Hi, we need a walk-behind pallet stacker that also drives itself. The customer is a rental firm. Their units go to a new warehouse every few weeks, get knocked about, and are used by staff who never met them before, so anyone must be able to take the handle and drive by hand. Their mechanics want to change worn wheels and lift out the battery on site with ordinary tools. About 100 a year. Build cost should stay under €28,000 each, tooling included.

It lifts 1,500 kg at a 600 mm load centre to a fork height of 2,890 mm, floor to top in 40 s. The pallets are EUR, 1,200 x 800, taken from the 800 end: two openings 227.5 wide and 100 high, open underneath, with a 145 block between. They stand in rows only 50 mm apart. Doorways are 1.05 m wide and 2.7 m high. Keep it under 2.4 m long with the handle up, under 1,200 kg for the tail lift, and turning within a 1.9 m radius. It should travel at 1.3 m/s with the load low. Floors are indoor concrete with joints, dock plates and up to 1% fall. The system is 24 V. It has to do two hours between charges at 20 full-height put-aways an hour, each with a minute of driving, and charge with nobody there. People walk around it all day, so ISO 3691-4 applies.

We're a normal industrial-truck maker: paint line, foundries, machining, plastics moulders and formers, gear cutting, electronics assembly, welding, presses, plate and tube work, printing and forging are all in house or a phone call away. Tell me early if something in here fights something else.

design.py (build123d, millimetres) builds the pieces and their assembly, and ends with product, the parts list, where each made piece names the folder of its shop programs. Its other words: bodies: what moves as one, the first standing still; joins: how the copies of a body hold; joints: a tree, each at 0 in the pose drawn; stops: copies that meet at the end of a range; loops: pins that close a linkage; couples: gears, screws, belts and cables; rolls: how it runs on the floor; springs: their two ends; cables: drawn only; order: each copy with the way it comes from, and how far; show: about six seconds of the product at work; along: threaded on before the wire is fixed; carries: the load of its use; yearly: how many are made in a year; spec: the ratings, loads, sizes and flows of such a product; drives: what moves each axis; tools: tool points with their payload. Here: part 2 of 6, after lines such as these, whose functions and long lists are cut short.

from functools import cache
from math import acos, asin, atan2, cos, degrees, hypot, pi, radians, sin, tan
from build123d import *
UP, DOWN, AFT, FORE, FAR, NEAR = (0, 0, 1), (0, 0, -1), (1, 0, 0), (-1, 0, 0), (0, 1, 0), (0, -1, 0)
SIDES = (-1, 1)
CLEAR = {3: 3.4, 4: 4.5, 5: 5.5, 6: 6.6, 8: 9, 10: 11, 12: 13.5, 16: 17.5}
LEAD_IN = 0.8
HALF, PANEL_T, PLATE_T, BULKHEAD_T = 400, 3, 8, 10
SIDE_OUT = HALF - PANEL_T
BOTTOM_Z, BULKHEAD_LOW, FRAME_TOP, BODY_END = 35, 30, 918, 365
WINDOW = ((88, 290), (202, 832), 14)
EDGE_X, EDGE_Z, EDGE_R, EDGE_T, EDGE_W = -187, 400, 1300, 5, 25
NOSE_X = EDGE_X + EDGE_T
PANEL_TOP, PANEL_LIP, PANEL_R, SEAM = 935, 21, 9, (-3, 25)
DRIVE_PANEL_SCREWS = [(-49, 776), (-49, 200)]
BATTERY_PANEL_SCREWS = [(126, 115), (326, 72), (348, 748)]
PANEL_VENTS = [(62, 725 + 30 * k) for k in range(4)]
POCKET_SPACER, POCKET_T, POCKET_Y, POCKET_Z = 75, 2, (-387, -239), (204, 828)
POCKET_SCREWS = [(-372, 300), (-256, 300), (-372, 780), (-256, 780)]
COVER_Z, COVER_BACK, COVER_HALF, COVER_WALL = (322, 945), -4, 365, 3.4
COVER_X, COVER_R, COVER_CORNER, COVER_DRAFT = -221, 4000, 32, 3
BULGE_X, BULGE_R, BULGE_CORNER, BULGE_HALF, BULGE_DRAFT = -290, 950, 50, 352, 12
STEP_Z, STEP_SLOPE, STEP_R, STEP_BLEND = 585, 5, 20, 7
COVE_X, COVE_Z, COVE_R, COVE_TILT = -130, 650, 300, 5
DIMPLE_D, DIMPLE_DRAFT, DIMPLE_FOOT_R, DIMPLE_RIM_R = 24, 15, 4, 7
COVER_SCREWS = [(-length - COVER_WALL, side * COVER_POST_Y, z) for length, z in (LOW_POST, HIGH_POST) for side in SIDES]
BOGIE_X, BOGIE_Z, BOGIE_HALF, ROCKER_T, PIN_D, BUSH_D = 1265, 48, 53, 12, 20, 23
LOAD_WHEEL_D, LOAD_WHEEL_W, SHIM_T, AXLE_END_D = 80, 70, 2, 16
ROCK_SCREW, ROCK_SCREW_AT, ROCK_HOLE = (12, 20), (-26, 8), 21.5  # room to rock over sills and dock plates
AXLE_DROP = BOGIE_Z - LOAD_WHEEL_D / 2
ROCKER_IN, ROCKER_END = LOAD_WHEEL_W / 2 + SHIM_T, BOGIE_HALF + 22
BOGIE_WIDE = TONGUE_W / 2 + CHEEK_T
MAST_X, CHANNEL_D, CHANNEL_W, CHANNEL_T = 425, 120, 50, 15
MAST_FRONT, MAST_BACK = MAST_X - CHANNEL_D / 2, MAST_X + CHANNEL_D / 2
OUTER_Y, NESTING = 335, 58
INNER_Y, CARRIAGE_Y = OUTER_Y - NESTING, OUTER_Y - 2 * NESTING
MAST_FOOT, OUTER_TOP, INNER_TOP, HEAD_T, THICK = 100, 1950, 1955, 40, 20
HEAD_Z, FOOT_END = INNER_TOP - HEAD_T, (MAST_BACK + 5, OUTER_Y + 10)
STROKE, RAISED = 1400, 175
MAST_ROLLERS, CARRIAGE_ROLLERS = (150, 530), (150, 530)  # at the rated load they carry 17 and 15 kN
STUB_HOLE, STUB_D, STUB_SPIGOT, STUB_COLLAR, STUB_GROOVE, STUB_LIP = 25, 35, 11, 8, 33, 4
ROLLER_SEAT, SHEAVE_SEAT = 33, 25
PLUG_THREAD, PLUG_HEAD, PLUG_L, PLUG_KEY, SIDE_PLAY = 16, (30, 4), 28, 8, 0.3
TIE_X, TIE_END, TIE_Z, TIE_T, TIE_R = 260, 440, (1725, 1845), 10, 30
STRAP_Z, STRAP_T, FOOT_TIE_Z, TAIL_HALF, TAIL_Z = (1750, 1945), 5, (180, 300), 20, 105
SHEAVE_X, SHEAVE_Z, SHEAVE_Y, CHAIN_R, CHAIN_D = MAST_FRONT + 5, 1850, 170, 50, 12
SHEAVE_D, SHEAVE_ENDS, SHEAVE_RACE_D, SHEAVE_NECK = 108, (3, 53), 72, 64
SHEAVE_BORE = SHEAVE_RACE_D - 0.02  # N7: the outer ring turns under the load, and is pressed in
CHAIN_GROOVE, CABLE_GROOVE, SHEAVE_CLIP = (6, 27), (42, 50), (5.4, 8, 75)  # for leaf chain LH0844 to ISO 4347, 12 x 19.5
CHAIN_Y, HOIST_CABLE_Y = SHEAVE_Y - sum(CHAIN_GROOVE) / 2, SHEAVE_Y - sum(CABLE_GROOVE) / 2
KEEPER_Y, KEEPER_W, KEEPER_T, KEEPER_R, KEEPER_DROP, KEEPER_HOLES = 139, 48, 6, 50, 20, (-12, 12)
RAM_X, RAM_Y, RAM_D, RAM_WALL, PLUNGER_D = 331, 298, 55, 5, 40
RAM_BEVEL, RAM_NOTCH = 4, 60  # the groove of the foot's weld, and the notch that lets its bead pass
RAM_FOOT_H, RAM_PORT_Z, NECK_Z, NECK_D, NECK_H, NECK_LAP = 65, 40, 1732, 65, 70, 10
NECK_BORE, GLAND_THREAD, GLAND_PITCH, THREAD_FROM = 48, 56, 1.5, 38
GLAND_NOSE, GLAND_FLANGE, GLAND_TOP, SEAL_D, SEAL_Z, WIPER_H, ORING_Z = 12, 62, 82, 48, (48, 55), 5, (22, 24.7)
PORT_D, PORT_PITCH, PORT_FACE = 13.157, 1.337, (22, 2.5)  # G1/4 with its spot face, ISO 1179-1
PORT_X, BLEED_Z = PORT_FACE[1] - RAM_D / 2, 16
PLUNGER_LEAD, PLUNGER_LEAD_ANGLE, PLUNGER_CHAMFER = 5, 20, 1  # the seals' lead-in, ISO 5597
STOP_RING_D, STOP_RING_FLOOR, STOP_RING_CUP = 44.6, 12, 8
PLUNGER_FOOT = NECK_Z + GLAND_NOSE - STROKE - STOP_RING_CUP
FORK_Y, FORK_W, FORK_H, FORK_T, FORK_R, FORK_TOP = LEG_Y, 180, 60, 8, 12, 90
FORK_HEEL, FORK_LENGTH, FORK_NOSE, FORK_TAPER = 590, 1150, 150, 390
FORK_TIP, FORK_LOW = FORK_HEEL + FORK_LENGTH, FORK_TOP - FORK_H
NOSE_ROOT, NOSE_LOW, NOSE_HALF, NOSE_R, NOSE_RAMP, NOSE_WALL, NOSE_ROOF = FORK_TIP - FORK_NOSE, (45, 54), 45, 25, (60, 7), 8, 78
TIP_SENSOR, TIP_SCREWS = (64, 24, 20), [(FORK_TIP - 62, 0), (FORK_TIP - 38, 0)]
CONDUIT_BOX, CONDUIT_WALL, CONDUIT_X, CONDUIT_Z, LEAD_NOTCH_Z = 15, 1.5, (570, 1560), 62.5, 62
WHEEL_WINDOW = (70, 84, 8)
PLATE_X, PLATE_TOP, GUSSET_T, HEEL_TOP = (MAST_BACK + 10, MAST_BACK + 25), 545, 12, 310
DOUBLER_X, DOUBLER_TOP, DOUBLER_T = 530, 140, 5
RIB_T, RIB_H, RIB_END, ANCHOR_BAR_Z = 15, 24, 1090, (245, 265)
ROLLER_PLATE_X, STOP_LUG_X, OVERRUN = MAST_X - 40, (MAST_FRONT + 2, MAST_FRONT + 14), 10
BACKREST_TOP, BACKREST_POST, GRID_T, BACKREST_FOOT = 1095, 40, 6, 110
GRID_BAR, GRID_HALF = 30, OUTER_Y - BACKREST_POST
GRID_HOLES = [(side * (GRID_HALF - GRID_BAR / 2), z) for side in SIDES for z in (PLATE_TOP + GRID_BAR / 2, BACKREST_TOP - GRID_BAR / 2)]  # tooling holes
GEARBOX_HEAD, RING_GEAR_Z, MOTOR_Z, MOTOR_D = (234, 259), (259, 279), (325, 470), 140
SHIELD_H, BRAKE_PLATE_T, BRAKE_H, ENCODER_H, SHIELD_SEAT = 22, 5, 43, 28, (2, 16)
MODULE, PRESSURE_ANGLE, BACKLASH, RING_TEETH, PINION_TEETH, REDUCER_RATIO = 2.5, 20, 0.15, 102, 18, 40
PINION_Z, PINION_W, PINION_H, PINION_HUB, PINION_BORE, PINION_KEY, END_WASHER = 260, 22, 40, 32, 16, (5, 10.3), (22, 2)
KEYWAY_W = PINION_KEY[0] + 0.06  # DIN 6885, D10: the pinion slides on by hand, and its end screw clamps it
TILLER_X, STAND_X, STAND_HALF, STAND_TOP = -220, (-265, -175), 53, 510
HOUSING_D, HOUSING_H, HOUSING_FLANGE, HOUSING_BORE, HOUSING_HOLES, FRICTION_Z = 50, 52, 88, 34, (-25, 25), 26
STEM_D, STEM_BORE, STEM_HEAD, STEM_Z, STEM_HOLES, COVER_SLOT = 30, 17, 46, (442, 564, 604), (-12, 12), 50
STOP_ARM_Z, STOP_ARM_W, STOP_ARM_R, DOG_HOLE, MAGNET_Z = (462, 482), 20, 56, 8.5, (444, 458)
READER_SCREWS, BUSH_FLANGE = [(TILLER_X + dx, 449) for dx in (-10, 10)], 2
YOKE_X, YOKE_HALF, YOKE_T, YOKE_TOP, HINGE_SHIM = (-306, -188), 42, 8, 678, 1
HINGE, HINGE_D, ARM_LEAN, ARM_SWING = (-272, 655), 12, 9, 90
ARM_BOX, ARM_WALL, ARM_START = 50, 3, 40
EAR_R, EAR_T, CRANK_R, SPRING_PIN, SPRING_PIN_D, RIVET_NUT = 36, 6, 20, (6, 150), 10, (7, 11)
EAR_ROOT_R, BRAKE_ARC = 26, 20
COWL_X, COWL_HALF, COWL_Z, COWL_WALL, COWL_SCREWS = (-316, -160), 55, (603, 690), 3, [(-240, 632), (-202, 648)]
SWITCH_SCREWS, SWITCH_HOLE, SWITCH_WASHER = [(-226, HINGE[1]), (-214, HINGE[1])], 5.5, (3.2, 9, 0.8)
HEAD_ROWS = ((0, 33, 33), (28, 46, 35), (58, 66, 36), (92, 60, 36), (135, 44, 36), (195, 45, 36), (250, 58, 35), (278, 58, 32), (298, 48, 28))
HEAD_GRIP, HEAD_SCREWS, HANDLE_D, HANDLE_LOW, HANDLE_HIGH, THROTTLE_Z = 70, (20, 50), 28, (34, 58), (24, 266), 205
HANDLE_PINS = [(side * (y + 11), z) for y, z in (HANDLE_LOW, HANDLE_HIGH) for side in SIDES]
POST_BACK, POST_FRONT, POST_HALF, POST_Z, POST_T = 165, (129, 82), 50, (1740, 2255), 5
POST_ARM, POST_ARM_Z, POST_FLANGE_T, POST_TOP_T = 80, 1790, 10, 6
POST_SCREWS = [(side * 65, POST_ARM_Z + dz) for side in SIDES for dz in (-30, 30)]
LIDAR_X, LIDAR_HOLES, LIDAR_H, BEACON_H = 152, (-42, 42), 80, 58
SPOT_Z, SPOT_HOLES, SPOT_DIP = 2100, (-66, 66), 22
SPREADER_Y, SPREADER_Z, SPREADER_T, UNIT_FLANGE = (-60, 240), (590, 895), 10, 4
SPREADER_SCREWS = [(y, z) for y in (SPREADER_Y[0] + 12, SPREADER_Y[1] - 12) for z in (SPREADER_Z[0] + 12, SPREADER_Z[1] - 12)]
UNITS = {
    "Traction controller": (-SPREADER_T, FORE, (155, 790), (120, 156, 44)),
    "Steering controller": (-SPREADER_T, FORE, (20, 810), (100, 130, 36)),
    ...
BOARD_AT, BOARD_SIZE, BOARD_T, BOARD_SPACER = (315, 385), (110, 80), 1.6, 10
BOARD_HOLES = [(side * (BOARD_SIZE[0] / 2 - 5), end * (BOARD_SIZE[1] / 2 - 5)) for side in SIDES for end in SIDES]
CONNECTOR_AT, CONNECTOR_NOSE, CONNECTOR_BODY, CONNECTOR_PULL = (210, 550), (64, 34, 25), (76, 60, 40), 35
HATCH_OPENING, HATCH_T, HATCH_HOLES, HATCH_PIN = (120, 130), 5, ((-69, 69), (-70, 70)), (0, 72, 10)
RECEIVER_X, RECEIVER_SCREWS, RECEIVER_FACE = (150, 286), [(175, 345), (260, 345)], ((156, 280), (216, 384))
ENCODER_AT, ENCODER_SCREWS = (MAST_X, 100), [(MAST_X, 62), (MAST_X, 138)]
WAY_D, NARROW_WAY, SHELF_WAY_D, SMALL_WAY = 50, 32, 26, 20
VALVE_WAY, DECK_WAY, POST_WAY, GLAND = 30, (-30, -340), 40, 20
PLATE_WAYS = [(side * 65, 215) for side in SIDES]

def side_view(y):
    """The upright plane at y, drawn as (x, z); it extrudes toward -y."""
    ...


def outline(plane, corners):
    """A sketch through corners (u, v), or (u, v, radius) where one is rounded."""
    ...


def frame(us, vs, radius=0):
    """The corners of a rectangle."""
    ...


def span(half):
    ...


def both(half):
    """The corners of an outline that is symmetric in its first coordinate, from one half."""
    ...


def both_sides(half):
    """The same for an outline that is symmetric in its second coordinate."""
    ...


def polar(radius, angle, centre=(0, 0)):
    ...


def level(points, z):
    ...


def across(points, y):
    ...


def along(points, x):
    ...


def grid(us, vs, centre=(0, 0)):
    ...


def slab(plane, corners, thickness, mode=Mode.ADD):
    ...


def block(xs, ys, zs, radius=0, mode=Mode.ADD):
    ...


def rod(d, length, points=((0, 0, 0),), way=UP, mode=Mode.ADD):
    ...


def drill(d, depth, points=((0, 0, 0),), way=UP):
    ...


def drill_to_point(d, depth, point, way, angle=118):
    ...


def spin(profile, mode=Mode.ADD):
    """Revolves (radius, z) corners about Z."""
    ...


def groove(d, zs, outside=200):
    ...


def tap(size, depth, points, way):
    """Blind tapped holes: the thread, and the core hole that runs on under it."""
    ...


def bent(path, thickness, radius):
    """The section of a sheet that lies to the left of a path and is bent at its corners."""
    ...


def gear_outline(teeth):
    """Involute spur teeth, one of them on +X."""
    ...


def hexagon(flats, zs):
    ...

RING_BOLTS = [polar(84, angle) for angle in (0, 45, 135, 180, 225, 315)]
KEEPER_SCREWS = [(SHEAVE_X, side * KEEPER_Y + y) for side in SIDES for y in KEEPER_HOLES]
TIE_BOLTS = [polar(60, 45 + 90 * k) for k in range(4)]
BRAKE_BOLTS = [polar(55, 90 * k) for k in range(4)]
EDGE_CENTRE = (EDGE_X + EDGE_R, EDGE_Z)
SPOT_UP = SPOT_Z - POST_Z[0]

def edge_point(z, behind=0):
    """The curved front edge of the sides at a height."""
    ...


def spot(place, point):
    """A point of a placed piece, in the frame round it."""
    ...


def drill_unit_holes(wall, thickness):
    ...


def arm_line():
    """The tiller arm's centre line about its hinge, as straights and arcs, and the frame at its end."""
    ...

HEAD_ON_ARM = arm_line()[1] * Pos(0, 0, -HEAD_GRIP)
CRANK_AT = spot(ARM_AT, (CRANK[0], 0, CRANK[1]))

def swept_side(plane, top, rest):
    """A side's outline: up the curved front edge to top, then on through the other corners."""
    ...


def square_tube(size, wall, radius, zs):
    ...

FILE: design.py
def make_mast_head():
    """It is welded to the fronts of the inner uprights, so that the outer uprights and the carriage's upper rollers rise beside it."""
    lug, bracket = RAM_X + 26, SHEAVE_Y + THICK + 5
    with BuildPart() as plate:
        half = [(RAM_X - 4, SHEAVE_Y - 40, 60), (RAM_X - 26, RAM_Y - 30, 30), (RAM_X - 26, RAM_Y + 24, 22), (lug, RAM_Y + 24, 22), (lug, INNER_Y + 8), (MAST_FRONT, INNER_Y),
                (MAST_FRONT, CARRIAGE_Y, 3), (STOP_LUG_X[1], CARRIAGE_Y), (STOP_LUG_X[1], bracket, 5), (SHEAVE_X + 40, bracket, 5)]
        slab(Plane.XY.offset(HEAD_Z), both_sides(half), HEAD_T)
        drill(CLEAR[12], HEAD_T, [(RAM_X, side * RAM_Y, HEAD_Z) for side in SIDES])
        drill(CLEAR[6], HEAD_T, level(KEEPER_SCREWS, HEAD_Z))
    return plate.part


def make_chain_keeper():
    reach = HEAD_Z - SHEAVE_Z
    with BuildPart() as hood:
        slab(side_view(KEEPER_W / 2), bent([(reach, -KEEPER_DROP), (reach, reach), (-reach, reach), (-reach, -KEEPER_DROP)], KEEPER_T, KEEPER_R), KEEPER_W)
        drill(6, KEEPER_T, [(0, y, reach) for y in KEEPER_HOLES], DOWN)
    return hood.part


def make_foot_tie():
    """It covers the limit switch's face in the last 20 mm of the stroke, and with its tail the mast switch's while the forks are under 460 mm."""
    half, tail, (low, high) = INNER_Y - 24, UNITS["Mast switch"][2][0], FOOT_TIE_Z
    with BuildPart() as plate:
        corners = [(-half, low), (tail - TAIL_HALF, low), (tail - TAIL_HALF, TAIL_Z), (tail + TAIL_HALF, TAIL_Z), (tail + TAIL_HALF, low), (half, low), (half, high), (-half, high)]
        slab(Plane.YZ.offset(MAST_FRONT - THICK), [(*corner, 6) for corner in corners], THICK)
    return plate.part


def make_sheave_bracket():
    with BuildPart() as plate:
        slab(side_view(THICK / 2), both([(34, HEAD_Z - SHEAVE_Z), (34, -34, 30)]), THICK)
        drill(STUB_HOLE, THICK, [(0, THICK / 2, 0)], NEAR)
    return plate.part


CLIP_GROOVE_W = 1.6


def stub_profile(seat_end):
    end = seat_end + STUB_LIP
    return [(0, -STUB_SPIGOT), (STUB_HOLE / 2 - LEAD_IN, -STUB_SPIGOT), (STUB_HOLE / 2 - 0.03, LEAD_IN - STUB_SPIGOT), (STUB_HOLE / 2 - 0.03, 0), (22, 0), (22, STUB_COLLAR),
            (STUB_D / 2, STUB_COLLAR), (STUB_D / 2, end - LEAD_IN), (STUB_D / 2 - LEAD_IN, end), (0, end)]


def stub_body(seat_end):
    spin(stub_profile(seat_end))
    groove(STUB_GROOVE, (seat_end, seat_end + CLIP_GROOVE_W))  # DIN 471, 35 x 1.5


STUB_L = STUB_SPIGOT + ROLLER_SEAT + STUB_LIP


def make_stub_axle():
    """Its spigot locates it; the weld round its collar carries the roller's 17 kN. It is tapped through for the thrust plug."""
    with BuildPart() as stub:
        stub_body(ROLLER_SEAT)
        drill(PLUG_THREAD, STUB_L, [(0, 0, -STUB_SPIGOT)])
    return stub.part


def make_sheave_stub():
    with BuildPart() as stub:
        stub_body(SHEAVE_SEAT)
    return stub.part


PLUG_Z, PLUG_RELIEF, PLUG_BORE = NESTING - CHANNEL_T - SIDE_PLAY - PLUG_HEAD[1], (13, 3), 8.2
PLUG_PROFILE = [(PLUG_BORE / 2, -PLUG_L), (PLUG_THREAD / 2 - 1.5, -PLUG_L), (PLUG_THREAD / 2, 1.5 - PLUG_L), (PLUG_THREAD / 2, 0), (PLUG_HEAD[0] / 2, 0),
                (PLUG_HEAD[0] / 2, PLUG_HEAD[1] - 1), (PLUG_HEAD[0] / 2 - 1, PLUG_HEAD[1]), (PLUG_BORE / 2, PLUG_HEAD[1])]


def make_thrust_plug():
    """The side guide: its greased head slides on the channel's web. It is set from behind with a hex key, from 1.5 mm in to 4 mm out, and jammed by a set screw."""
    with BuildPart() as plug:
        spin(PLUG_PROFILE)
        groove(PLUG_RELIEF[0], (-PLUG_RELIEF[1], 0))
        extrude(*hexagon(PLUG_KEY, (-PLUG_L, PLUG_HEAD[1])), mode=Mode.SUBTRACT)
    return plug.part


SHEAVE_PROFILE = [(SHEAVE_BORE / 2 + LEAD_IN, SHEAVE_ENDS[0]), (SHEAVE_D / 2, SHEAVE_ENDS[0]), (SHEAVE_D / 2, SHEAVE_ENDS[1]), (SHEAVE_NECK / 2, SHEAVE_ENDS[1]),
                  (SHEAVE_NECK / 2, SHEAVE_SEAT), (SHEAVE_BORE / 2, SHEAVE_SEAT), (SHEAVE_BORE / 2, SHEAVE_ENDS[0] + LEAD_IN)]
CHAIN_ROOT, CABLE_ROOT = 2 * CHAIN_R - CHAIN_D, 2 * CHAIN_R - 7


def make_sheave():
    with BuildPart() as sheave:
        spin(SHEAVE_PROFILE)
        groove(CHAIN_ROOT, CHAIN_GROOVE)
        groove(CABLE_ROOT, CABLE_GROOVE)
        groove(0, SHEAVE_CLIP[:2], SHEAVE_CLIP[2])  # DIN 472, 72 x 2.5
    return sheave.part


# ---------------------------------------------------------------- rams

RAM_BORE = RAM_D - 2 * RAM_WALL
RAM_FOOT_PROFILE = [(0, 0), (RAM_D / 2 - LEAD_IN, 0), (RAM_D / 2, LEAD_IN), (RAM_D / 2, RAM_FOOT_H - RAM_BEVEL), (RAM_D / 2 - RAM_BEVEL, RAM_FOOT_H), (RAM_BORE / 2 - 0.25, RAM_FOOT_H),
                    (RAM_BORE / 2 - 0.25, RAM_FOOT_H + 8 - LEAD_IN), (RAM_BORE / 2 - 0.25 - LEAD_IN, RAM_FOOT_H + 8), (0, RAM_FOOT_H + 8)]
OIL_WAY, OIL_WAY_DEPTH, PORT_DEPTH, PORT_CORE, RAM_FOOT_THREAD = 10, 36, 14, 11.8, 19


def make_ram_foot():
    with BuildPart() as foot:
        spin(RAM_FOOT_PROFILE)
        tap(12, RAM_FOOT_THREAD, [(0, 0, 0)], UP)
        drill_to_point(OIL_WAY, OIL_WAY_DEPTH, (0, 0, RAM_FOOT_H + 8), DOWN, 140)
        drill(*PORT_FACE, [(-RAM_D / 2, 0, RAM_PORT_Z)], AFT)
        drill(PORT_D, PORT_DEPTH, [(PORT_X, 0, RAM_PORT_Z)], AFT)
        drill_to_point(PORT_CORE, RAM_D / 2, (-RAM_D / 2, 0, RAM_PORT_Z), AFT)
    return foot.part


RAM_TUBE_L = NECK_Z + NECK_LAP - MAST_FOOT - RAM_FOOT_H


def make_ram_tube():
    with BuildPart() as tube:
        rod(RAM_D, RAM_TUBE_L)
        drill(RAM_BORE, RAM_TUBE_L)
    return tube.part


NECK_PROFILE = [(RAM_D / 2 + 0.1, 0), (NECK_D / 2, 0), (NECK_D / 2, NECK_H), (GLAND_THREAD / 2, NECK_H), (GLAND_THREAD / 2, THREAD_FROM), (NECK_BORE / 2 + LEAD_IN, THREAD_FROM),
                (NECK_BORE / 2, THREAD_FROM - 2), (NECK_BORE / 2, NECK_LAP), (RAM_D / 2 + 0.1, NECK_LAP)]


def make_ram_neck():
    with BuildPart() as neck:
        spin(NECK_PROFILE)
        drill(6, NECK_D / 2, [(0, 0, BLEED_Z)], FORE)
    return neck.part


GLAND_THREAD_Z = (THREAD_FROM + 6, NECK_H - 4)
GLAND_PROFILE = [(PLUNGER_D / 2 + 0.05, GLAND_NOSE), (NECK_BORE / 2 - LEAD_IN, GLAND_NOSE), (NECK_BORE / 2 - 0.05, GLAND_NOSE + 2), (NECK_BORE / 2 - 0.05, GLAND_THREAD_Z[0]),
                 (GLAND_THREAD / 2 - 1.2, GLAND_THREAD_Z[0]), (GLAND_THREAD / 2, GLAND_THREAD_Z[0] + 1.2), (GLAND_THREAD / 2, NECK_H), (GLAND_FLANGE / 2, NECK_H), (GLAND_FLANGE / 2, GLAND_TOP),
                 (SEAL_D / 2, GLAND_TOP), (SEAL_D / 2, GLAND_TOP - WIPER_H), (PLUNGER_D / 2 + 0.05, GLAND_TOP - WIPER_H)]
ORING_ROOT, GLAND_RELIEF, SPANNER_HOLE = NECK_BORE - 3.3, GLAND_THREAD - 2.4, (5, 5)
SPANNER_HOLES = [((0, side * GLAND_FLANGE / 2, NECK_H + 4), (0, -side, 0)) for side in SIDES]


def make_gland():
    with BuildPart() as gland:
        spin(GLAND_PROFILE)
        groove(ORING_ROOT, ORING_Z)
        groove(GLAND_RELIEF, (GLAND_THREAD_Z[1], NECK_H))
        groove(0, SEAL_Z, SEAL_D)
        for point, way in SPANNER_HOLES:
            drill(*SPANNER_HOLE, [point], way)
    return gland.part


PLUNGER_L, PLUNGER_THREAD = HEAD_Z - PLUNGER_FOOT, 26
PLUNGER_PROFILE = [(0, 0), (PLUNGER_D / 2 - PLUNGER_CHAMFER, 0), (PLUNGER_D / 2, PLUNGER_CHAMFER),
                   (PLUNGER_D / 2, PLUNGER_L - PLUNGER_LEAD), (PLUNGER_D / 2 - PLUNGER_LEAD * tan(radians(PLUNGER_LEAD_ANGLE)), PLUNGER_L), (0, PLUNGER_L)]


def make_plunger():
    """Both ends are faced and chamfered; the gland's seals go on over the ground cone at the top."""
    with BuildPart() as plunger:
        spin(PLUNGER_PROFILE)
        tap(12, PLUNGER_THREAD, [(0, 0, 0)], UP)
        tap(12, PLUNGER_THREAD, [(0, 0, PLUNGER_L)], DOWN)
    return plunger.part


STOP_RING_PROFILE = [(CLEAR[12] / 2, -STOP_RING_FLOOR), (STOP_RING_D / 2 - LEAD_IN, -STOP_RING_FLOOR), (STOP_RING_D / 2, LEAD_IN - STOP_RING_FLOOR), (STOP_RING_D / 2, STOP_RING_CUP),
                     (PLUNGER_D / 2 + 0.5, STOP_RING_CUP), (PLUNGER_D / 2 + 0.02, STOP_RING_CUP - 1), (PLUNGER_D / 2 + 0.02, 0), (CLEAR[12] / 2, 0)]


def make_stop_ring():
    """The plunger's lower guide; its cup centres it on the plunger's end."""
    with BuildPart() as ring:
        spin(STOP_RING_PROFILE)
    return ring.part


# ---------------------------------------------------------------- carriage weldment

def make_carriage_plate():
    thickness, plane = PLATE_X[1] - PLATE_X[0], Plane.YZ.offset(PLATE_X[0])
    with BuildPart() as plate:
        shoulder = FORK_Y + FORK_W / 2 + GUSSET_T + 6
        slab(plane, both([(shoulder, FORK_TOP), (shoulder, HEEL_TOP - 20), (OUTER_Y, HEEL_TOP + 10), (OUTER_Y, PLATE_TOP)]), thickness)
        for side in SIDES:
            slab(plane, frame((side * 45, side * 200), (HEEL_TOP + 35, PLATE_TOP - 70), 20), thickness, Mode.SUBTRACT)
        drill(NARROW_WAY, thickness, along(PLATE_WAYS, PLATE_X[0]), AFT)
        drill_unit_holes(PLATE_X[1], thickness)
    return plate.part


def make_roller_plate():
    """Its foot stands on the foot plate when the forks are down; its lug meets the mast head before a roller can leave the top of its track."""
    high, lug = CARRIAGE_ROLLERS[1] + 35, HEAD_Z - STROKE - OVERRUN
    corners = [(PLATE_X[0], MAST_FOOT + 10), (PLATE_X[0], PLATE_TOP - 10), (MAST_X + 30, high, 30), (ROLLER_PLATE_X, high, 30), (ROLLER_PLATE_X, lug, 4), (STOP_LUG_X[0], lug), (STOP_LUG_X[0], lug - 25),
               (ROLLER_PLATE_X, lug - 55), (ROLLER_PLATE_X, MAST_FOOT, 10), (MAST_X + 30, MAST_FOOT), (MAST_X + 50, MAST_FOOT + 10)]
    with BuildPart() as plate:
        slab(side_view(THICK / 2), corners, THICK)
        drill(STUB_HOLE, THICK, [(MAST_X, THICK / 2, z) for z in CARRIAGE_ROLLERS], NEAR)
    return plate.part


def make_anchor_bar():
    with BuildPart() as plate:
        block((ROLLER_PLATE_X, PLATE_X[0]), span(CARRIAGE_Y - THICK), ANCHOR_BAR_Z)
        drill(6, THICK, level([ENCODER_AT], ANCHOR_BAR_Z[0]))  # for the draw wire's eye
        drill(CLEAR[16], THICK, [(SHEAVE_X + CHAIN_R, side * CHAIN_Y, ANCHOR_BAR_Z[0]) for side in SIDES])
        drill(GLAND, THICK, [(SHEAVE_X + CHAIN_R, side * HOIST_CABLE_Y, ANCHOR_BAR_Z[0]) for side in SIDES])
    return plate.part


def make_fork():
    half = FORK_W / 2
    with BuildPart() as fork:
        slab(Plane.YZ.offset(PLATE_X[0]), bent([(half, FORK_LOW), (half, FORK_TOP), (-half, FORK_TOP), (-half, FORK_LOW)], FORK_T, FORK_R), NOSE_ROOT - PLATE_X[0])
        slab(side_view(half), [(FORK_TIP - FORK_TAPER, FORK_LOW), (NOSE_ROOT, NOSE_LOW[0]), (NOSE_ROOT, FORK_LOW)], FORK_W, Mode.SUBTRACT)
        block(PLATE_X, span(half), (FORK_LOW, LEAD_NOTCH_Z), mode=Mode.SUBTRACT)  # the tip sensor's lead leaves here
        for x in (BOGIE_X - BOGIE_HALF, BOGIE_X + BOGIE_HALF):  # the load tyres rise through the roof as the bogie rocks
            block((x - WHEEL_WINDOW[0] / 2, x + WHEEL_WINDOW[0] / 2), span(WHEEL_WINDOW[1] / 2), (FORK_TOP - FORK_T, FORK_TOP), WHEEL_WINDOW[2], Mode.SUBTRACT)
    return fork.part


def nose_body(inset, top, radius):
    slant = atan2(FORK_W / 2 - NOSE_HALF, FORK_NOSE)
    plan = [(NOSE_ROOT, FORK_W / 2 - inset / cos(slant)), (FORK_TIP - inset, NOSE_HALF + inset * tan(slant) - inset / cos(slant), NOSE_R - inset)]
    with BuildPart() as body:
        slab(Plane.XY.offset(FORK_LOW), both_sides(plan), top - FORK_LOW)
        fillet(body.faces().sort_by(Axis.Z)[-1].edges().sort_by(Axis.X)[1:], radius)
    return body.part


@cache
def nose_casting():
    """It runs on flush from the channel and tapers on all four sides. It is open underneath, and its front has a gap for the tip sensor."""
    with BuildPart() as nose:
        add(nose_body(0, FORK_TOP, FORK_R + FORK_T))
        slab(side_view(FORK_W / 2), [(FORK_TIP - NOSE_RAMP[0], FORK_TOP), (FORK_TIP, FORK_TOP - NOSE_RAMP[1]), (FORK_TIP, FORK_TOP)], FORK_W, Mode.SUBTRACT)
        slab(side_view(FORK_W / 2), [(NOSE_ROOT, FORK_LOW), (NOSE_ROOT, NOSE_LOW[0]), (FORK_TIP, NOSE_LOW[1]), (FORK_TIP, FORK_LOW)], FORK_W, Mode.SUBTRACT)
        add(nose_body(NOSE_WALL, NOSE_ROOF, NOSE_WALL), mode=Mode.SUBTRACT)
        block((FORK_TIP - NOSE_R, FORK_TIP), span(TIP_SENSOR[1] / 2 + 1), (FORK_LOW, NOSE_ROOF), mode=Mode.SUBTRACT)
    return nose.part


def make_fork_nose():
    with BuildPart() as nose:
        add(nose_casting())
        drill(4, FORK_TOP - NOSE_ROOF, level(TIP_SCREWS, NOSE_ROOF))
    return nose.part


CONDUIT_Y, CONDUIT_R = FORK_W / 2 - FORK_T - CONDUIT_BOX / 2, 3


def make_fork_conduit():
    """It keeps the tip sensor's lead off the leg and passes an M8 plug."""
    with BuildPart() as conduit:
        square_tube(CONDUIT_BOX, CONDUIT_WALL, CONDUIT_R, CONDUIT_X)
    return conduit.part


def make_fork_rib():
    """It thickens the lower edge of the fork's wall, and leaves the middle to the leg."""
    top, tip = FORK_LOW + RIB_H, FORK_LOW + RIB_H / 2
    with BuildPart() as plate:
        slab(side_view(RIB_T / 2), [(PLATE_X[1], FORK_LOW), (RIB_END, FORK_LOW), (RIB_END, tip), (RIB_END - 150, top), (PLATE_X[1] + 30, top), (PLATE_X[1], tip)], RIB_T)
    return plate.part


HEEL_T, HEEL_R = 6, 14


def make_fork_gusset():
    with BuildPart() as plate:
        slab(side_view(GUSSET_T / 2), [(PLATE_X[1], FORK_LOW), (FORK_HEEL, FORK_LOW, 8), (FORK_HEEL, HEEL_TOP, HEEL_R + HEEL_T), (PLATE_X[1], HEEL_TOP)], GUSSET_T)
    return plate.part


def make_heel_doubler():
    """It takes the knocks of pallets on the outer gusset."""
    with BuildPart() as plate:
        slab(side_view(DOUBLER_T / 2), frame((DOUBLER_X, FORK_HEEL), (FORK_LOW, DOUBLER_TOP), 8), DOUBLER_T)
    return plate.part


def make_fork_heel():
    with BuildPart() as heel:
        slab(side_view(FORK_W / 2), bent([(FORK_HEEL, FORK_TOP), (FORK_HEEL, HEEL_TOP), (PLATE_X[1], HEEL_TOP)], HEEL_T, HEEL_R), FORK_W)
    return heel.part


BACKREST_WALL, BOX_R = 3, 6


def make_backrest_post():
    with BuildPart() as post:
        square_tube(BACKREST_POST, BACKREST_WALL, BOX_R, (PLATE_TOP, BACKREST_TOP))
    return post.part


def make_backrest_foot():
    """A bracket on the carriage plate under the overhang of a post, so that the post is welded all round."""
    front = PLATE_X[0] + BACKREST_POST
    with BuildPart() as foot:
        corners = [(PLATE_X[1], PLATE_TOP), (front, PLATE_TOP), (front, PLATE_TOP - 15), (PLATE_X[1] + 8, PLATE_TOP - BACKREST_FOOT), (PLATE_X[1], PLATE_TOP - BACKREST_FOOT)]
        slab(side_view(BACKREST_POST / 2), corners, BACKREST_POST)
    return foot.part


def make_backrest_grid():
    half, plane, bays, bar = GRID_HALF, Plane.YZ.offset(PLATE_X[0] + BOX_R), 4, GRID_BAR
    pitch = (2 * half - bar) / bays
    with BuildPart() as plate:
        slab(plane, frame(span(half), (PLATE_TOP, BACKREST_TOP)), GRID_T)
        for k in range(bays):
            slab(plane, frame((bar - half + k * pitch, -half + (k + 1) * pitch), (PLATE_TOP + bar, BACKREST_TOP - 90), 12), GRID_T, Mode.SUBTRACT)
        drill(CLEAR[6], GRID_T, along(GRID_HOLES, plane.origin.X), AFT)
    return plate.part


# ---------------------------------------------------------------- bogies

def make_rocker():
    with BuildPart() as plate:
        slab(side_view(ROCKER_T / 2), both([(ROCKER_END, -AXLE_DROP - 22, 20), (ROCKER_END, 16, 18), (20, 25, 40)]), ROCKER_T)
        drill(BUSH_D, ROCKER_T, [(0, ROCKER_T / 2, 0)], NEAR)
        drill(ROCK_HOLE, ROCKER_T, across([ROCK_SCREW_AT], ROCKER_T / 2), NEAR)
        drill(AXLE_END_D, ROCKER_T, [(side * BOGIE_HALF, ROCKER_T / 2, -AXLE_DROP) for side in SIDES], NEAR)
        for side in SIDES:
            drill(6, ROCKER_END - BOGIE_HALF, [(side * BOGIE_HALF, 0, -AXLE_DROP)], (side, 0, 0))
    return plate.part


AXLE_HALF, AXLE_END_R = ROCKER_IN + ROCKER_T, AXLE_END_D / 2 - 0.02
AXLE_PROFILE = both_sides([(0, -AXLE_HALF), (AXLE_END_D / 2 - LEAD_IN, -AXLE_HALF), (AXLE_END_R, LEAD_IN - AXLE_HALF), (AXLE_END_R, -ROCKER_IN),
                           (PIN_D / 2 - 0.5, -ROCKER_IN), (PIN_D / 2 - 0.005, 0.5 - ROCKER_IN)])


def make_wheel_axle():
    """It slides into the rockers, where set screws hold it, so that a wheel is changed with hex keys."""
    with BuildPart() as axle:
        spin(AXLE_PROFILE)
    return axle.part


def pin_profile(d, length, head):
    """A headed pin with its running clearance, from under its head along +Z."""
    r = d / 2 - 0.025
    return [(0, -head[1]), (head[0] / 2 - LEAD_IN, -head[1]), (head[0] / 2, LEAD_IN - head[1]), (head[0] / 2, 0), (r, 0), (r, length - LEAD_IN), (r - LEAD_IN, length), (0, length)]


# diameter, length and head; for an E-clip to DIN 6799, its groove's diameter and width
BOGIE_PIN = (PIN_D, 2 * BOGIE_WIDE, (27, 4))
PIN_GRIP = 2 * YOKE_HALF + HINGE_SHIM + 0.2
HINGE_PIN, HINGE_CLIP = (HINGE_D, PIN_GRIP + 4.5, (15, 3)), (9, 1.15)


def headed_pin(sizes, clip=None):
    with BuildPart() as pin:
        spin(pin_profile(*sizes))
        if clip:
            groove(clip[0], (PIN_GRIP, PIN_GRIP + clip[1]))
    return pin.part


def make_bogie_pin():
    return headed_pin(BOGIE_PIN)


# ---------------------------------------------------------------- made pieces of the drive

RING_BORE = MOTOR_D + 0.1


def make_ring_gear():
    width = RING_GEAR_Z[1] - RING_GEAR_Z[0]
    with BuildPart() as gear:
        extrude(gear_outline(RING_TEETH), width, dir=UP)
        drill(RING_BORE, width)
        drill(CLEAR[8], width, level(RING_BOLTS, 0))
    return gear.part


def make_pinion():
    with BuildPart() as gear:
        extrude(gear_outline(PINION_TEETH), PINION_W, dir=UP)
        rod(PINION_HUB, PINION_H)
        drill(PINION_BORE, PINION_H)
        block((0, PINION_KEY[1]), span(KEYWAY_W / 2), (0, PINION_H), mode=Mode.SUBTRACT)  # DIN 6885, 5 x 5
    return gear.part


SHIELD_SPIGOT, SHIELD_BORE, SHIELD_COUNTERBORE, BRAKE_THREAD = 104, 38, (14.5, 9), 14
SHIELD_PROFILE = [(23.5 + LEAD_IN, -4), (SHIELD_SPIGOT / 2 - LEAD_IN, -4), (SHIELD_SPIGOT / 2 - 0.03, LEAD_IN - 4), (SHIELD_SPIGOT / 2 - 0.03, 0), (MOTOR_D / 2, 0), (MOTOR_D / 2, SHIELD_H),
                  (SHIELD_BORE / 2, SHIELD_H), (SHIELD_BORE / 2, SHIELD_SEAT[1]), (23.49, SHIELD_SEAT[1]), (23.49, LEAD_IN - 4)]


def make_end_shield():
    with BuildPart() as shield:
        spin(SHIELD_PROFILE)
        drill(CLEAR[8], SHIELD_H, level(TIE_BOLTS, 0))
        drill(*SHIELD_COUNTERBORE, level(TIE_BOLTS, SHIELD_H), DOWN)
        tap(6, BRAKE_THREAD, level(BRAKE_BOLTS, SHIELD_H), DOWN)
    return shield.part


def make_controller_panel():
    with BuildPart() as plate:
        slab(Plane.YZ.offset(-SPREADER_T), frame(SPREADER_Y, SPREADER_Z, 6), SPREADER_T)
        drill(CLEAR[6], SPREADER_T, along(SPREADER_SCREWS, 0), FORE)
        drill_unit_holes(-SPREADER_T, SPREADER_T)
    return plate.part


def make_interface_board():
    with BuildPart() as board:
        block(span(BOARD_SIZE[0] / 2), span(BOARD_SIZE[1] / 2), (0, BOARD_T))
        drill(3.2, BOARD_T, level(BOARD_HOLES, 0))
    return board.part


# ---------------------------------------------------------------- tiller

HOUSING_PROFILE = [(HOUSING_BORE / 2, 0), (HOUSING_FLANGE / 2, 0), (HOUSING_FLANGE / 2, PLATE_T), (HOUSING_D / 2, PLATE_T), (HOUSING_D / 2, HOUSING_H - LEAD_IN), (HOUSING_D / 2 - LEAD_IN, HOUSING_H),
                   (HOUSING_BORE / 2 + LEAD_IN, HOUSING_H), (HOUSING_BORE / 2, HOUSING_H - LEAD_IN)]


def make_stem_housing():
    with BuildPart() as housing:
        spin(HOUSING_PROFILE)
        drill(CLEAR[6], PLATE_T, level(grid(HOUSING_HOLES, HOUSING_HOLES), 0))
        drill(8, HOUSING_D / 2, [(0, 0, FRICTION_Z)], FORE)
    return housing.part


STEM_L, STEM_HEAD_H, STEM_THREAD = STEM_Z[1] - STEM_Z[0], STEM_Z[2] - STEM_Z[1], 17
STEM_PROFILE = [(STEM_BORE / 2, -STEM_L), (STEM_D / 2 - LEAD_IN, -STEM_L), (STEM_D / 2 - 0.025, LEAD_IN - STEM_L), (STEM_D / 2 - 0.025, 0), (STEM_HEAD / 2, 0), (STEM_HEAD / 2, STEM_HEAD_H), (STEM_BORE / 2, STEM_HEAD_H)]
DOG_Z = sum(STOP_ARM_Z) / 2 - STEM_Z[1]
STEM_CLIP = STAND_TOP - BUSH_FLANGE - 0.2 - STEM_Z[1]
STEM_GROOVE = (28.6, (STEM_CLIP - CLIP_GROOVE_W, STEM_CLIP))  # DIN 471, 30 x 1.5

def make_stem():
    with BuildPart() as stem:
        spin(STEM_PROFILE)
        groove(*STEM_GROOVE)
        drill(DOG_HOLE, STEM_D, [(0, -STEM_D / 2, DOG_Z)], FAR)
        tap(6, STEM_THREAD, level(grid(STEM_HOLES, STEM_HOLES), STEM_HEAD_H), DOWN)
    return stem.part


STOP_ARM_T, STOP_ARM_HUB = STOP_ARM_Z[1] - STOP_ARM_Z[0], 56


def make_stop_arm():
    """Two dog-point screws key it to the stem."""
    with BuildPart() as arm:
        rod(STOP_ARM_HUB, STOP_ARM_T)
        block((0, STOP_ARM_R), span(STOP_ARM_W / 2), (0, STOP_ARM_T))
        drill(STEM_D, STOP_ARM_T)
        drill(12, STOP_ARM_HUB, [(0, -STOP_ARM_HUB / 2, STOP_ARM_T / 2)], FAR)
    return arm.part


def make_yoke():
    base = STEM_Z[2]
    with BuildPart() as yoke:
        slab(Plane.YZ.offset(YOKE_X[0]), bent([(-YOKE_HALF, YOKE_TOP), (-YOKE_HALF, base), (YOKE_HALF, base), (YOKE_HALF, YOKE_TOP)], YOKE_T, 12), YOKE_X[1] - YOKE_X[0])
        slab(side_view(YOKE_HALF), [(YOKE_X[0], base), (YOKE_X[1], base), (YOKE_X[1], YOKE_TOP, 16), (YOKE_X[0], YOKE_TOP, 24)], 2 * YOKE_HALF, Mode.INTERSECT)
        drill(CLEAR[6], YOKE_T, level(grid(STEM_HOLES, STEM_HOLES, (TILLER_X, 0)), base))
        drill(SMALL_WAY, YOKE_T, [(TILLER_X, 0, base)])
        for d, places in ((HINGE_D, [HINGE, CRANK_AT[::2]]), (5, COWL_SCREWS)):
            drill(d, 2 * YOKE_HALF, across(places, YOKE_HALF), NEAR)
        drill(SWITCH_HOLE, YOKE_T, across(SWITCH_SCREWS, -YOKE_HALF), FAR)  # wide, so that the sensor's gap is set with a feeler
    return yoke.part


def make_tiller_arm():
    with BuildPart() as arm:
        with BuildLine() as line:
            for run in arm_line()[0]:
                Line(*run) if len(run) == 2 else ThreePointArc(*run)
        with BuildSketch(Plane.XY.offset(ARM_START)):
            RectangleRounded(ARM_BOX, ARM_BOX, BOX_R)
            RectangleRounded(ARM_BOX - 2 * ARM_WALL, ARM_BOX - 2 * ARM_WALL, BOX_R - ARM_WALL, mode=Mode.SUBTRACT)
        sweep(path=line.wire())
        drill(SPRING_PIN_D, ARM_BOX, across([SPRING_PIN], ARM_BOX / 2), NEAR)
        for z in HEAD_SCREWS:
            inside, outside = (Vector(spot(HEAD_ON_ARM, (x, 0, z))) for x in (0, ARM_BOX))
            drill(RIVET_NUT[0], ARM_BOX, [inside], outside - inside)
    return arm.part


def make_arm_ear():
    """The slot's two ends stop the arm on the crank pin. Its cam faces the position sensor only in the driving arc;
    at either end the rim is cut back, wider than the sensor's face and far beyond its range, and the brake comes on."""
    play, upright, down = 0.15, ARM_LEAN, ARM_LEAN - ARM_SWING
    with BuildPart() as ear:
        with BuildSketch(side_view(EAR_T / 2)):
            Circle(EAR_R)
            for angles in ((upright - BRAKE_ARC, upright + 3 * BRAKE_ARC), (down - BRAKE_ARC - 5, down + BRAKE_ARC)):
                Polygon((0, 0), *[polar(2 * EAR_R, angle) for angle in angles], align=None, mode=Mode.SUBTRACT)
            Circle(EAR_ROOT_R)
            add(outline(Plane.XY, both([(ARM_BOX / 2 - BOX_R, 0), (ARM_BOX / 2 - BOX_R, ARM_START + 55, 8)])))
            Circle(HINGE_D / 2 + 1, mode=Mode.SUBTRACT)
            reach = ARM_SWING / 2 - degrees(play / CRANK_R)
            SlotArc(Edge.make_three_point_arc(*[polar(CRANK_R, 180 + a) for a in (-reach, 0, reach)]), HINGE_D + 2 * play, mode=Mode.SUBTRACT)
        extrude(amount=EAR_T, dir=NEAR)
    return ear.part


def make_hinge_pin():
    """One is the hinge; the other, the crank pin, stops the arm and holds the gas spring."""
    return headed_pin(HINGE_PIN, HINGE_CLIP)


def cowl_body(inset):
    with BuildPart() as body:
        half = [(COWL_X[0] + inset, COWL_HALF - inset, 20 - inset), (COWL_X[1] - inset, COWL_HALF - inset, 34 - inset)]
        slab(Plane.XY.offset(COWL_Z[0]), both_sides(half), COWL_Z[1] - COWL_Z[0] - inset)
        fillet(body.faces().sort_by(Axis.Z)[-1].edges(), 16 - inset)
    return body.part


def make_far_cowl():
    with BuildPart() as cowl:
        add(cowl_body(0))
        add(cowl_body(COWL_WALL), mode=Mode.SUBTRACT)
        rod(16, COWL_HALF - YOKE_HALF - 1, across(COWL_SCREWS, YOKE_HALF), FAR)
        drill(CLEAR[5], COWL_HALF, across(COWL_SCREWS, 0), FAR)
        drill(10.5, 10, across(COWL_SCREWS, YOKE_HALF + 10), FAR)
        block((COWL_X[0], HINGE[0] + 40), span(ARM_BOX / 2 + EAR_T + 2), (HINGE[1] - 30, COWL_Z[1]), mode=Mode.SUBTRACT)
        split(bisect_by=side_view(0.2), keep=Keep.BOTTOM)
    return cowl.part


def make_near_cowl():
    with BuildPart() as cowl:
        add(mirror(make_far_cowl(), Plane.XZ, mode=Mode.PRIVATE))
    return cowl.part


THROTTLE_BODY, KEYPAD, BELLY_STEM, HEAD_SEAT, HEAD_WALL = (20, 26, 20), (22, (112, 172)), (12, 17), 20, 3.5


def head_loft(inset):
    sections = []
    for z, wide, deep in HEAD_ROWS:
        with BuildSketch(Plane.XY.offset(z), mode=Mode.PRIVATE) as section:
            RectangleRounded(2 * (deep - inset), 2 * (wide - inset), (16 if z else 11) - inset)
        sections.append(section.sketch)
    loft(sections)


@cache
def head_body():
    """The tiller head: a skin with a sleeve for the arm, sockets for the handles, and seats for the switches."""
    top, sleeve = HEAD_ROWS[-1][0], ARM_BOX / 2 + HEAD_WALL
    with BuildPart() as hollow:
        head_loft(HEAD_WALL)
        block(span(40), span(70), (top - HEAD_WALL, top), mode=Mode.SUBTRACT)
        block(span(40), span(sleeve), (0, HEAD_GRIP + HEAD_WALL), mode=Mode.SUBTRACT)
        x, y, z = (size + HEAD_WALL for size in THROTTLE_BODY)
        block(span(x), span(y), (THROTTLE_Z - z, THROTTLE_Z + z), mode=Mode.SUBTRACT)
        drill(20, 140, [(0, -70, THROTTLE_Z)], FAR)
        block(span(BELLY_STEM[0] + 8), span(BELLY_STEM[1] + 4), (top - 28, top), mode=Mode.SUBTRACT)
        block((29, 40), span(KEYPAD[0] + 4), (KEYPAD[1][0] - 4, KEYPAD[1][1] + 4), mode=Mode.SUBTRACT)
        drill(16, 80, along(HANDLE_PINS, -40), AFT)
        for y, z in (HANDLE_LOW, HANDLE_HIGH):
            for side in SIDES:
                drill(HANDLE_D + 2 * HEAD_WALL, 50, [(0, side * (y - HEAD_WALL), z)], (0, side, 0))
    with BuildPart() as head:
        head_loft(0)
        add(hollow.part, mode=Mode.SUBTRACT)
        block(span(ARM_BOX / 2 + 0.25), span(ARM_BOX / 2 + 0.25), (0, HEAD_GRIP), BOX_R, Mode.SUBTRACT)
        block(span(20), span(20), (HEAD_GRIP, THROTTLE_Z), 6, Mode.SUBTRACT)
        x, y, z = (size + 0.2 for size in THROTTLE_BODY)
        block(span(x), span(y), (THROTTLE_Z - z, THROTTLE_Z + z), mode=Mode.SUBTRACT)
        drill(12, 140, [(0, -70, THROTTLE_Z)], FAR)
        block(span(BELLY_STEM[0] + 0.2), span(BELLY_STEM[1] + 0.2), (THROTTLE_Z, top), mode=Mode.SUBTRACT)
        block(span(BELLY_STEM[0] + 4.2), span(BELLY_STEM[1] + 0.2), (top - 24.2, top - 15.8), mode=Mode.SUBTRACT)
        for y, z in (HANDLE_LOW, HANDLE_HIGH):
            for side in SIDES:
                drill(HANDLE_D + 0.3, 50, [(0, side * y, z)], (0, side, 0))
    return head.part


def make_front_shell():
    with BuildPart() as shell:
        add(head_body())
        split(bisect_by=Plane.YZ, keep=Keep.BOTTOM)
        drill(3.3, 28, along(HANDLE_PINS, 0), FORE)
    return shell.part


def make_back_shell():
    with BuildPart() as shell:
        add(head_body())
        split(bisect_by=Plane.YZ, keep=Keep.TOP)
        drill(4.6, 50, along(HANDLE_PINS, 0), AFT)
        drill(9, 30, along(HANDLE_PINS, HEAD_SEAT), AFT)
        drill(CLEAR[5], 50, [(0, 0, z) for z in HEAD_SCREWS], AFT)
        drill(10.5, 20, [(ARM_BOX / 2 + 6, 0, z) for z in HEAD_SCREWS], AFT)
        block((33, 50), span(KEYPAD[0] + 0.3), (KEYPAD[1][0] - 0.3, KEYPAD[1][1] + 0.3), mode=Mode.SUBTRACT)
        drill(14, 50, [(0, 0, sum(KEYPAD[1]) / 2)], AFT)
    return shell.part


def make_handle():
    with BuildPart() as handle:
        with BuildLine(Plane.YZ) as line:
            FilletPolyline(HANDLE_LOW, (92, HANDLE_LOW[1]), (150, 118), (150, 218), (104, HANDLE_HIGH[1]), HANDLE_HIGH, radius=45)
        with BuildSketch(Plane((0, *HANDLE_LOW), z_dir=FAR)):
            Circle(HANDLE_D / 2)
            Circle(HANDLE_D / 2 - HEAD_WALL, mode=Mode.SUBTRACT)
        sweep(path=line.wire())
        pins = along([p for p in HANDLE_PINS if p[0] > 0], -HANDLE_D / 2)
        rod(10, HANDLE_D - HEAD_WALL, [(x + HEAD_WALL / 2, y, z) for x, y, z in pins], AFT)
        drill(4.6, HANDLE_D, pins, AFT)
    return handle.part


# ---------------------------------------------------------------- sensor post

POST_R, RADIO_WAY = 5, (UNITS["Radio"][2][1] - 105, SMALL_WAY)


def make_post():
    front = POST_FRONT[1]
    with BuildPart() as post:
        slab(Plane.XY.offset(POST_Z[0]), bent([(front, -POST_HALF), (POST_BACK, -POST_HALF), (POST_BACK, POST_HALF), (front, POST_HALF)], POST_T, POST_R), POST_Z[1] - POST_Z[0])
        slab(side_view(POST_HALF), [(POST_FRONT[0], POST_Z[0]), (front, POST_Z[1]), (front, POST_Z[0])], 2 * POST_HALF, Mode.SUBTRACT)
        drill(POST_WAY + 10, POST_T, [(POST_BACK, 0, POST_ARM_Z + 5)], FORE)
        drill(RADIO_WAY[1], POST_T, [(POST_BACK, 0, RADIO_WAY[0])], FORE)
        drill_unit_holes(POST_BACK, POST_T)
    return post.part


def make_post_front():
    with BuildPart() as plate:
        block(span(POST_HALF - POST_T), (1, POST_Z[1] - POST_Z[0]), (-POST_T, 0))
        drill(5, POST_T, [(0, SPOT_UP + v, 0) for v in SPOT_HOLES], DOWN)
        drill(20, POST_T, [(0, SPOT_UP, 0)], DOWN)
    return plate.part


POST_ARM_L, POST_ARM_WALL = TIE_X - POST_FLANGE_T - POST_BACK, 3


def make_post_arm():
    with BuildPart() as arm:
        block(span(POST_ARM / 2), span(POST_ARM / 2), (0, POST_ARM_L), BOX_R)
        block(span(POST_ARM / 2 - POST_ARM_WALL), span(POST_ARM / 2 - POST_ARM_WALL), (0, POST_ARM_L), BOX_R - POST_ARM_WALL, Mode.SUBTRACT)
    return arm.part


def make_post_flange():
    with BuildPart() as plate:
        slab(Plane.YZ.offset(TIE_X - POST_FLANGE_T), frame(span(85), (POST_ARM_Z - 52, POST_ARM_Z + 52), 10), POST_FLANGE_T)
        drill(CLEAR[10], POST_FLANGE_T, along(POST_SCREWS, TIE_X), FORE)
        drill(POST_WAY + 6, POST_FLANGE_T, [(TIE_X, 0, POST_ARM_Z)], FORE)
    return plate.part


def make_post_top():
    with BuildPart() as plate:
        block((POST_FRONT[1] - 4, LIDAR_X + 54), span(POST_HALF + 10), (POST_Z[1], POST_Z[1] + POST_TOP_T), 10)
        drill(5, POST_TOP_T, level(grid(LIDAR_HOLES, (-35, 35), (LIDAR_X, 0)), POST_Z[1]))
        drill(24, POST_TOP_T, [(LIDAR_X - 14, 0, POST_Z[1])])
    return plate.part


# ---------------------------------------------------------------- panels and covers

def panel_sheet(xs):
    """A side panel on the near side, with its top edge turned in."""
    slab(Plane.YZ.offset(xs[0]), bent([(PANEL_LIP - HALF, PANEL_TOP), (-HALF, PANEL_TOP), (-HALF, BOTTOM_Z)], PANEL_T, PANEL_R), xs[1] - xs[0])


def make_near_drive_panel():
    lip = edge_point(PANEL_TOP, EDGE_T)[0] + 2
    with BuildPart() as panel:
        panel_sheet((NOSE_X, SEAM[0]))
        rest = [(lip, FRAME_TOP), (lip, PANEL_TOP), (SEAM[0], PANEL_TOP), (SEAM[0], BOTTOM_Z), (NOSE_X, BOTTOM_Z)]
        extrude(swept_side(side_view(0), FRAME_TOP, rest), HALF, dir=NEAR, mode=Mode.INTERSECT)
        drill(CLEAR[6], PANEL_T, across(DRIVE_PANEL_SCREWS, -HALF), FAR)
    return panel.part


def battery_panel(opening):
    with BuildPart() as panel:
        panel_sheet((SEAM[1], BODY_END))
        slab(side_view(-SIDE_OUT), frame(*opening), PANEL_T, Mode.SUBTRACT)
        drill(CLEAR[6], PANEL_T, across(BATTERY_PANEL_SCREWS, -HALF), FAR)
        drill(7, PANEL_T, across(PANEL_VENTS, -HALF), FAR)
    return panel.part


def make_near_battery_panel():
    return battery_panel(WINDOW)


def make_far_drive_panel():
    with BuildPart() as panel:
        add(mirror(make_near_drive_panel(), Plane.XZ, mode=Mode.PRIVATE))
    return panel.part


def make_far_battery_panel():
    """It shuts in the safety controller and the board; the charging receiver's face looks out, and a hatch opens on the battery plug."""
    opening = [(low - 1, high + 1) for low, high in RECEIVER_FACE]
    with BuildPart() as panel:
        add(mirror(battery_panel((*opening, 11)), Plane.XZ, mode=Mode.PRIVATE))
        slab(side_view(HALF), frame(*[(middle - size / 2, middle + size / 2) for middle, size in zip(CONNECTOR_AT, HATCH_OPENING)], 10), PANEL_T, Mode.SUBTRACT)
        drill(5, PANEL_T, across(grid(*HATCH_HOLES, CONNECTOR_AT), HALF), NEAR)
    return panel.part


def make_pocket_cover():
    """It shuts the computer and the Ethernet switch off from the battery window."""
    with BuildPart() as cover:
        slab(Plane.YZ.offset(BULKHEAD_T + POCKET_SPACER), frame(POCKET_Y, POCKET_Z, 5), POCKET_T)
        drill(CLEAR[6], POCKET_T, along(POCKET_SCREWS, BULKHEAD_T + POCKET_SPACER), AFT)
    return cover.part


def crowned(z, nose, radius, half, corner, draft, back, inset):
    """A plan with an arc across the front, round corners and drafted sides."""
    flare = lambda x: half - inset / cos(radians(draft)) + (x - EDGE_X) * tan(radians(draft))
    with BuildSketch(Plane.XY.offset(z)) as plan:
        with Locations((nose + radius, 0)):
            Circle(radius - inset)
        Polygon(*both_sides([(back, flare(back)), (nose - 1, flare(nose - 1))]), align=None, mode=Mode.INTERSECT)
        fillet(plan.vertices().filter_by(lambda v: v.X < back - 1 and abs(v.Y) > 1), corner - inset)
    return plan.sketch


@cache
def cover_body(inset):
    """The drive cover's outside, or with its wall as inset the tool that it is formed on."""
    step = Plane((BULGE_X, 0, STEP_Z), z_dir=(-sin(radians(STEP_SLOPE)), 0, cos(radians(STEP_SLOPE)))).offset(-inset)
    with BuildPart() as bulge:
        extrude(crowned(COVER_Z[0] - 40, BULGE_X, BULGE_R, BULGE_HALF, BULGE_CORNER, BULGE_DRAFT, -122, inset), 400, dir=UP)
        split(bisect_by=step, keep=Keep.BOTTOM)
        fillet(bulge.faces().sort_by(Axis.Z)[-1].edges().sort_by(Axis.X)[:-1], STEP_R - inset)
    with BuildPart() as cove:
        lean = Vector(sin(radians(COVE_TILT)), 0, cos(radians(COVE_TILT)))
        rod(2 * (COVE_R + inset), 600, [Vector(COVE_X - COVE_R, 0, COVE_Z) - lean * 150], lean)
        split(bisect_by=step, keep=Keep.TOP)
        fillet(cove.faces().sort_by(Axis.Z)[0].edges(), STEP_BLEND + inset)
    with BuildPart() as dimple:
        radius = DIMPLE_D / 2 + inset * tan(radians(45 - DIMPLE_DRAFT / 2))
        Cone(radius, radius + 40 * tan(radians(DIMPLE_DRAFT)), 40, align=(Align.CENTER, Align.CENTER, Align.MIN))
        fillet(dimple.edges().sort_by(Axis.Z)[0], DIMPLE_FOOT_R + inset)
    with BuildPart() as body:
        hinge = Axis((EDGE_CENTRE[0], 0, EDGE_CENTRE[1]), FAR)
        revolve(crowned(EDGE_Z, COVER_X, COVER_R, COVER_HALF, COVER_CORNER, COVER_DRAFT, 60, inset).rotate(hinge, -8), hinge, 42)
        add(bulge.part)
        split(bisect_by=Plane.XY.offset(COVER_Z[0] - 20))
        fillet(body.edges().sort_by_distance((COVER_X, 0, STEP_Z))[0], STEP_BLEND + inset)
        add(cove.part, mode=Mode.SUBTRACT)
        for x, y, z in COVER_SCREWS:
            add(Plane((x + inset, y, z), z_dir=FORE) * dimple.part, mode=Mode.SUBTRACT)
            fillet(body.edges(Select.NEW), DIMPLE_RIM_R - inset)
    return body.part
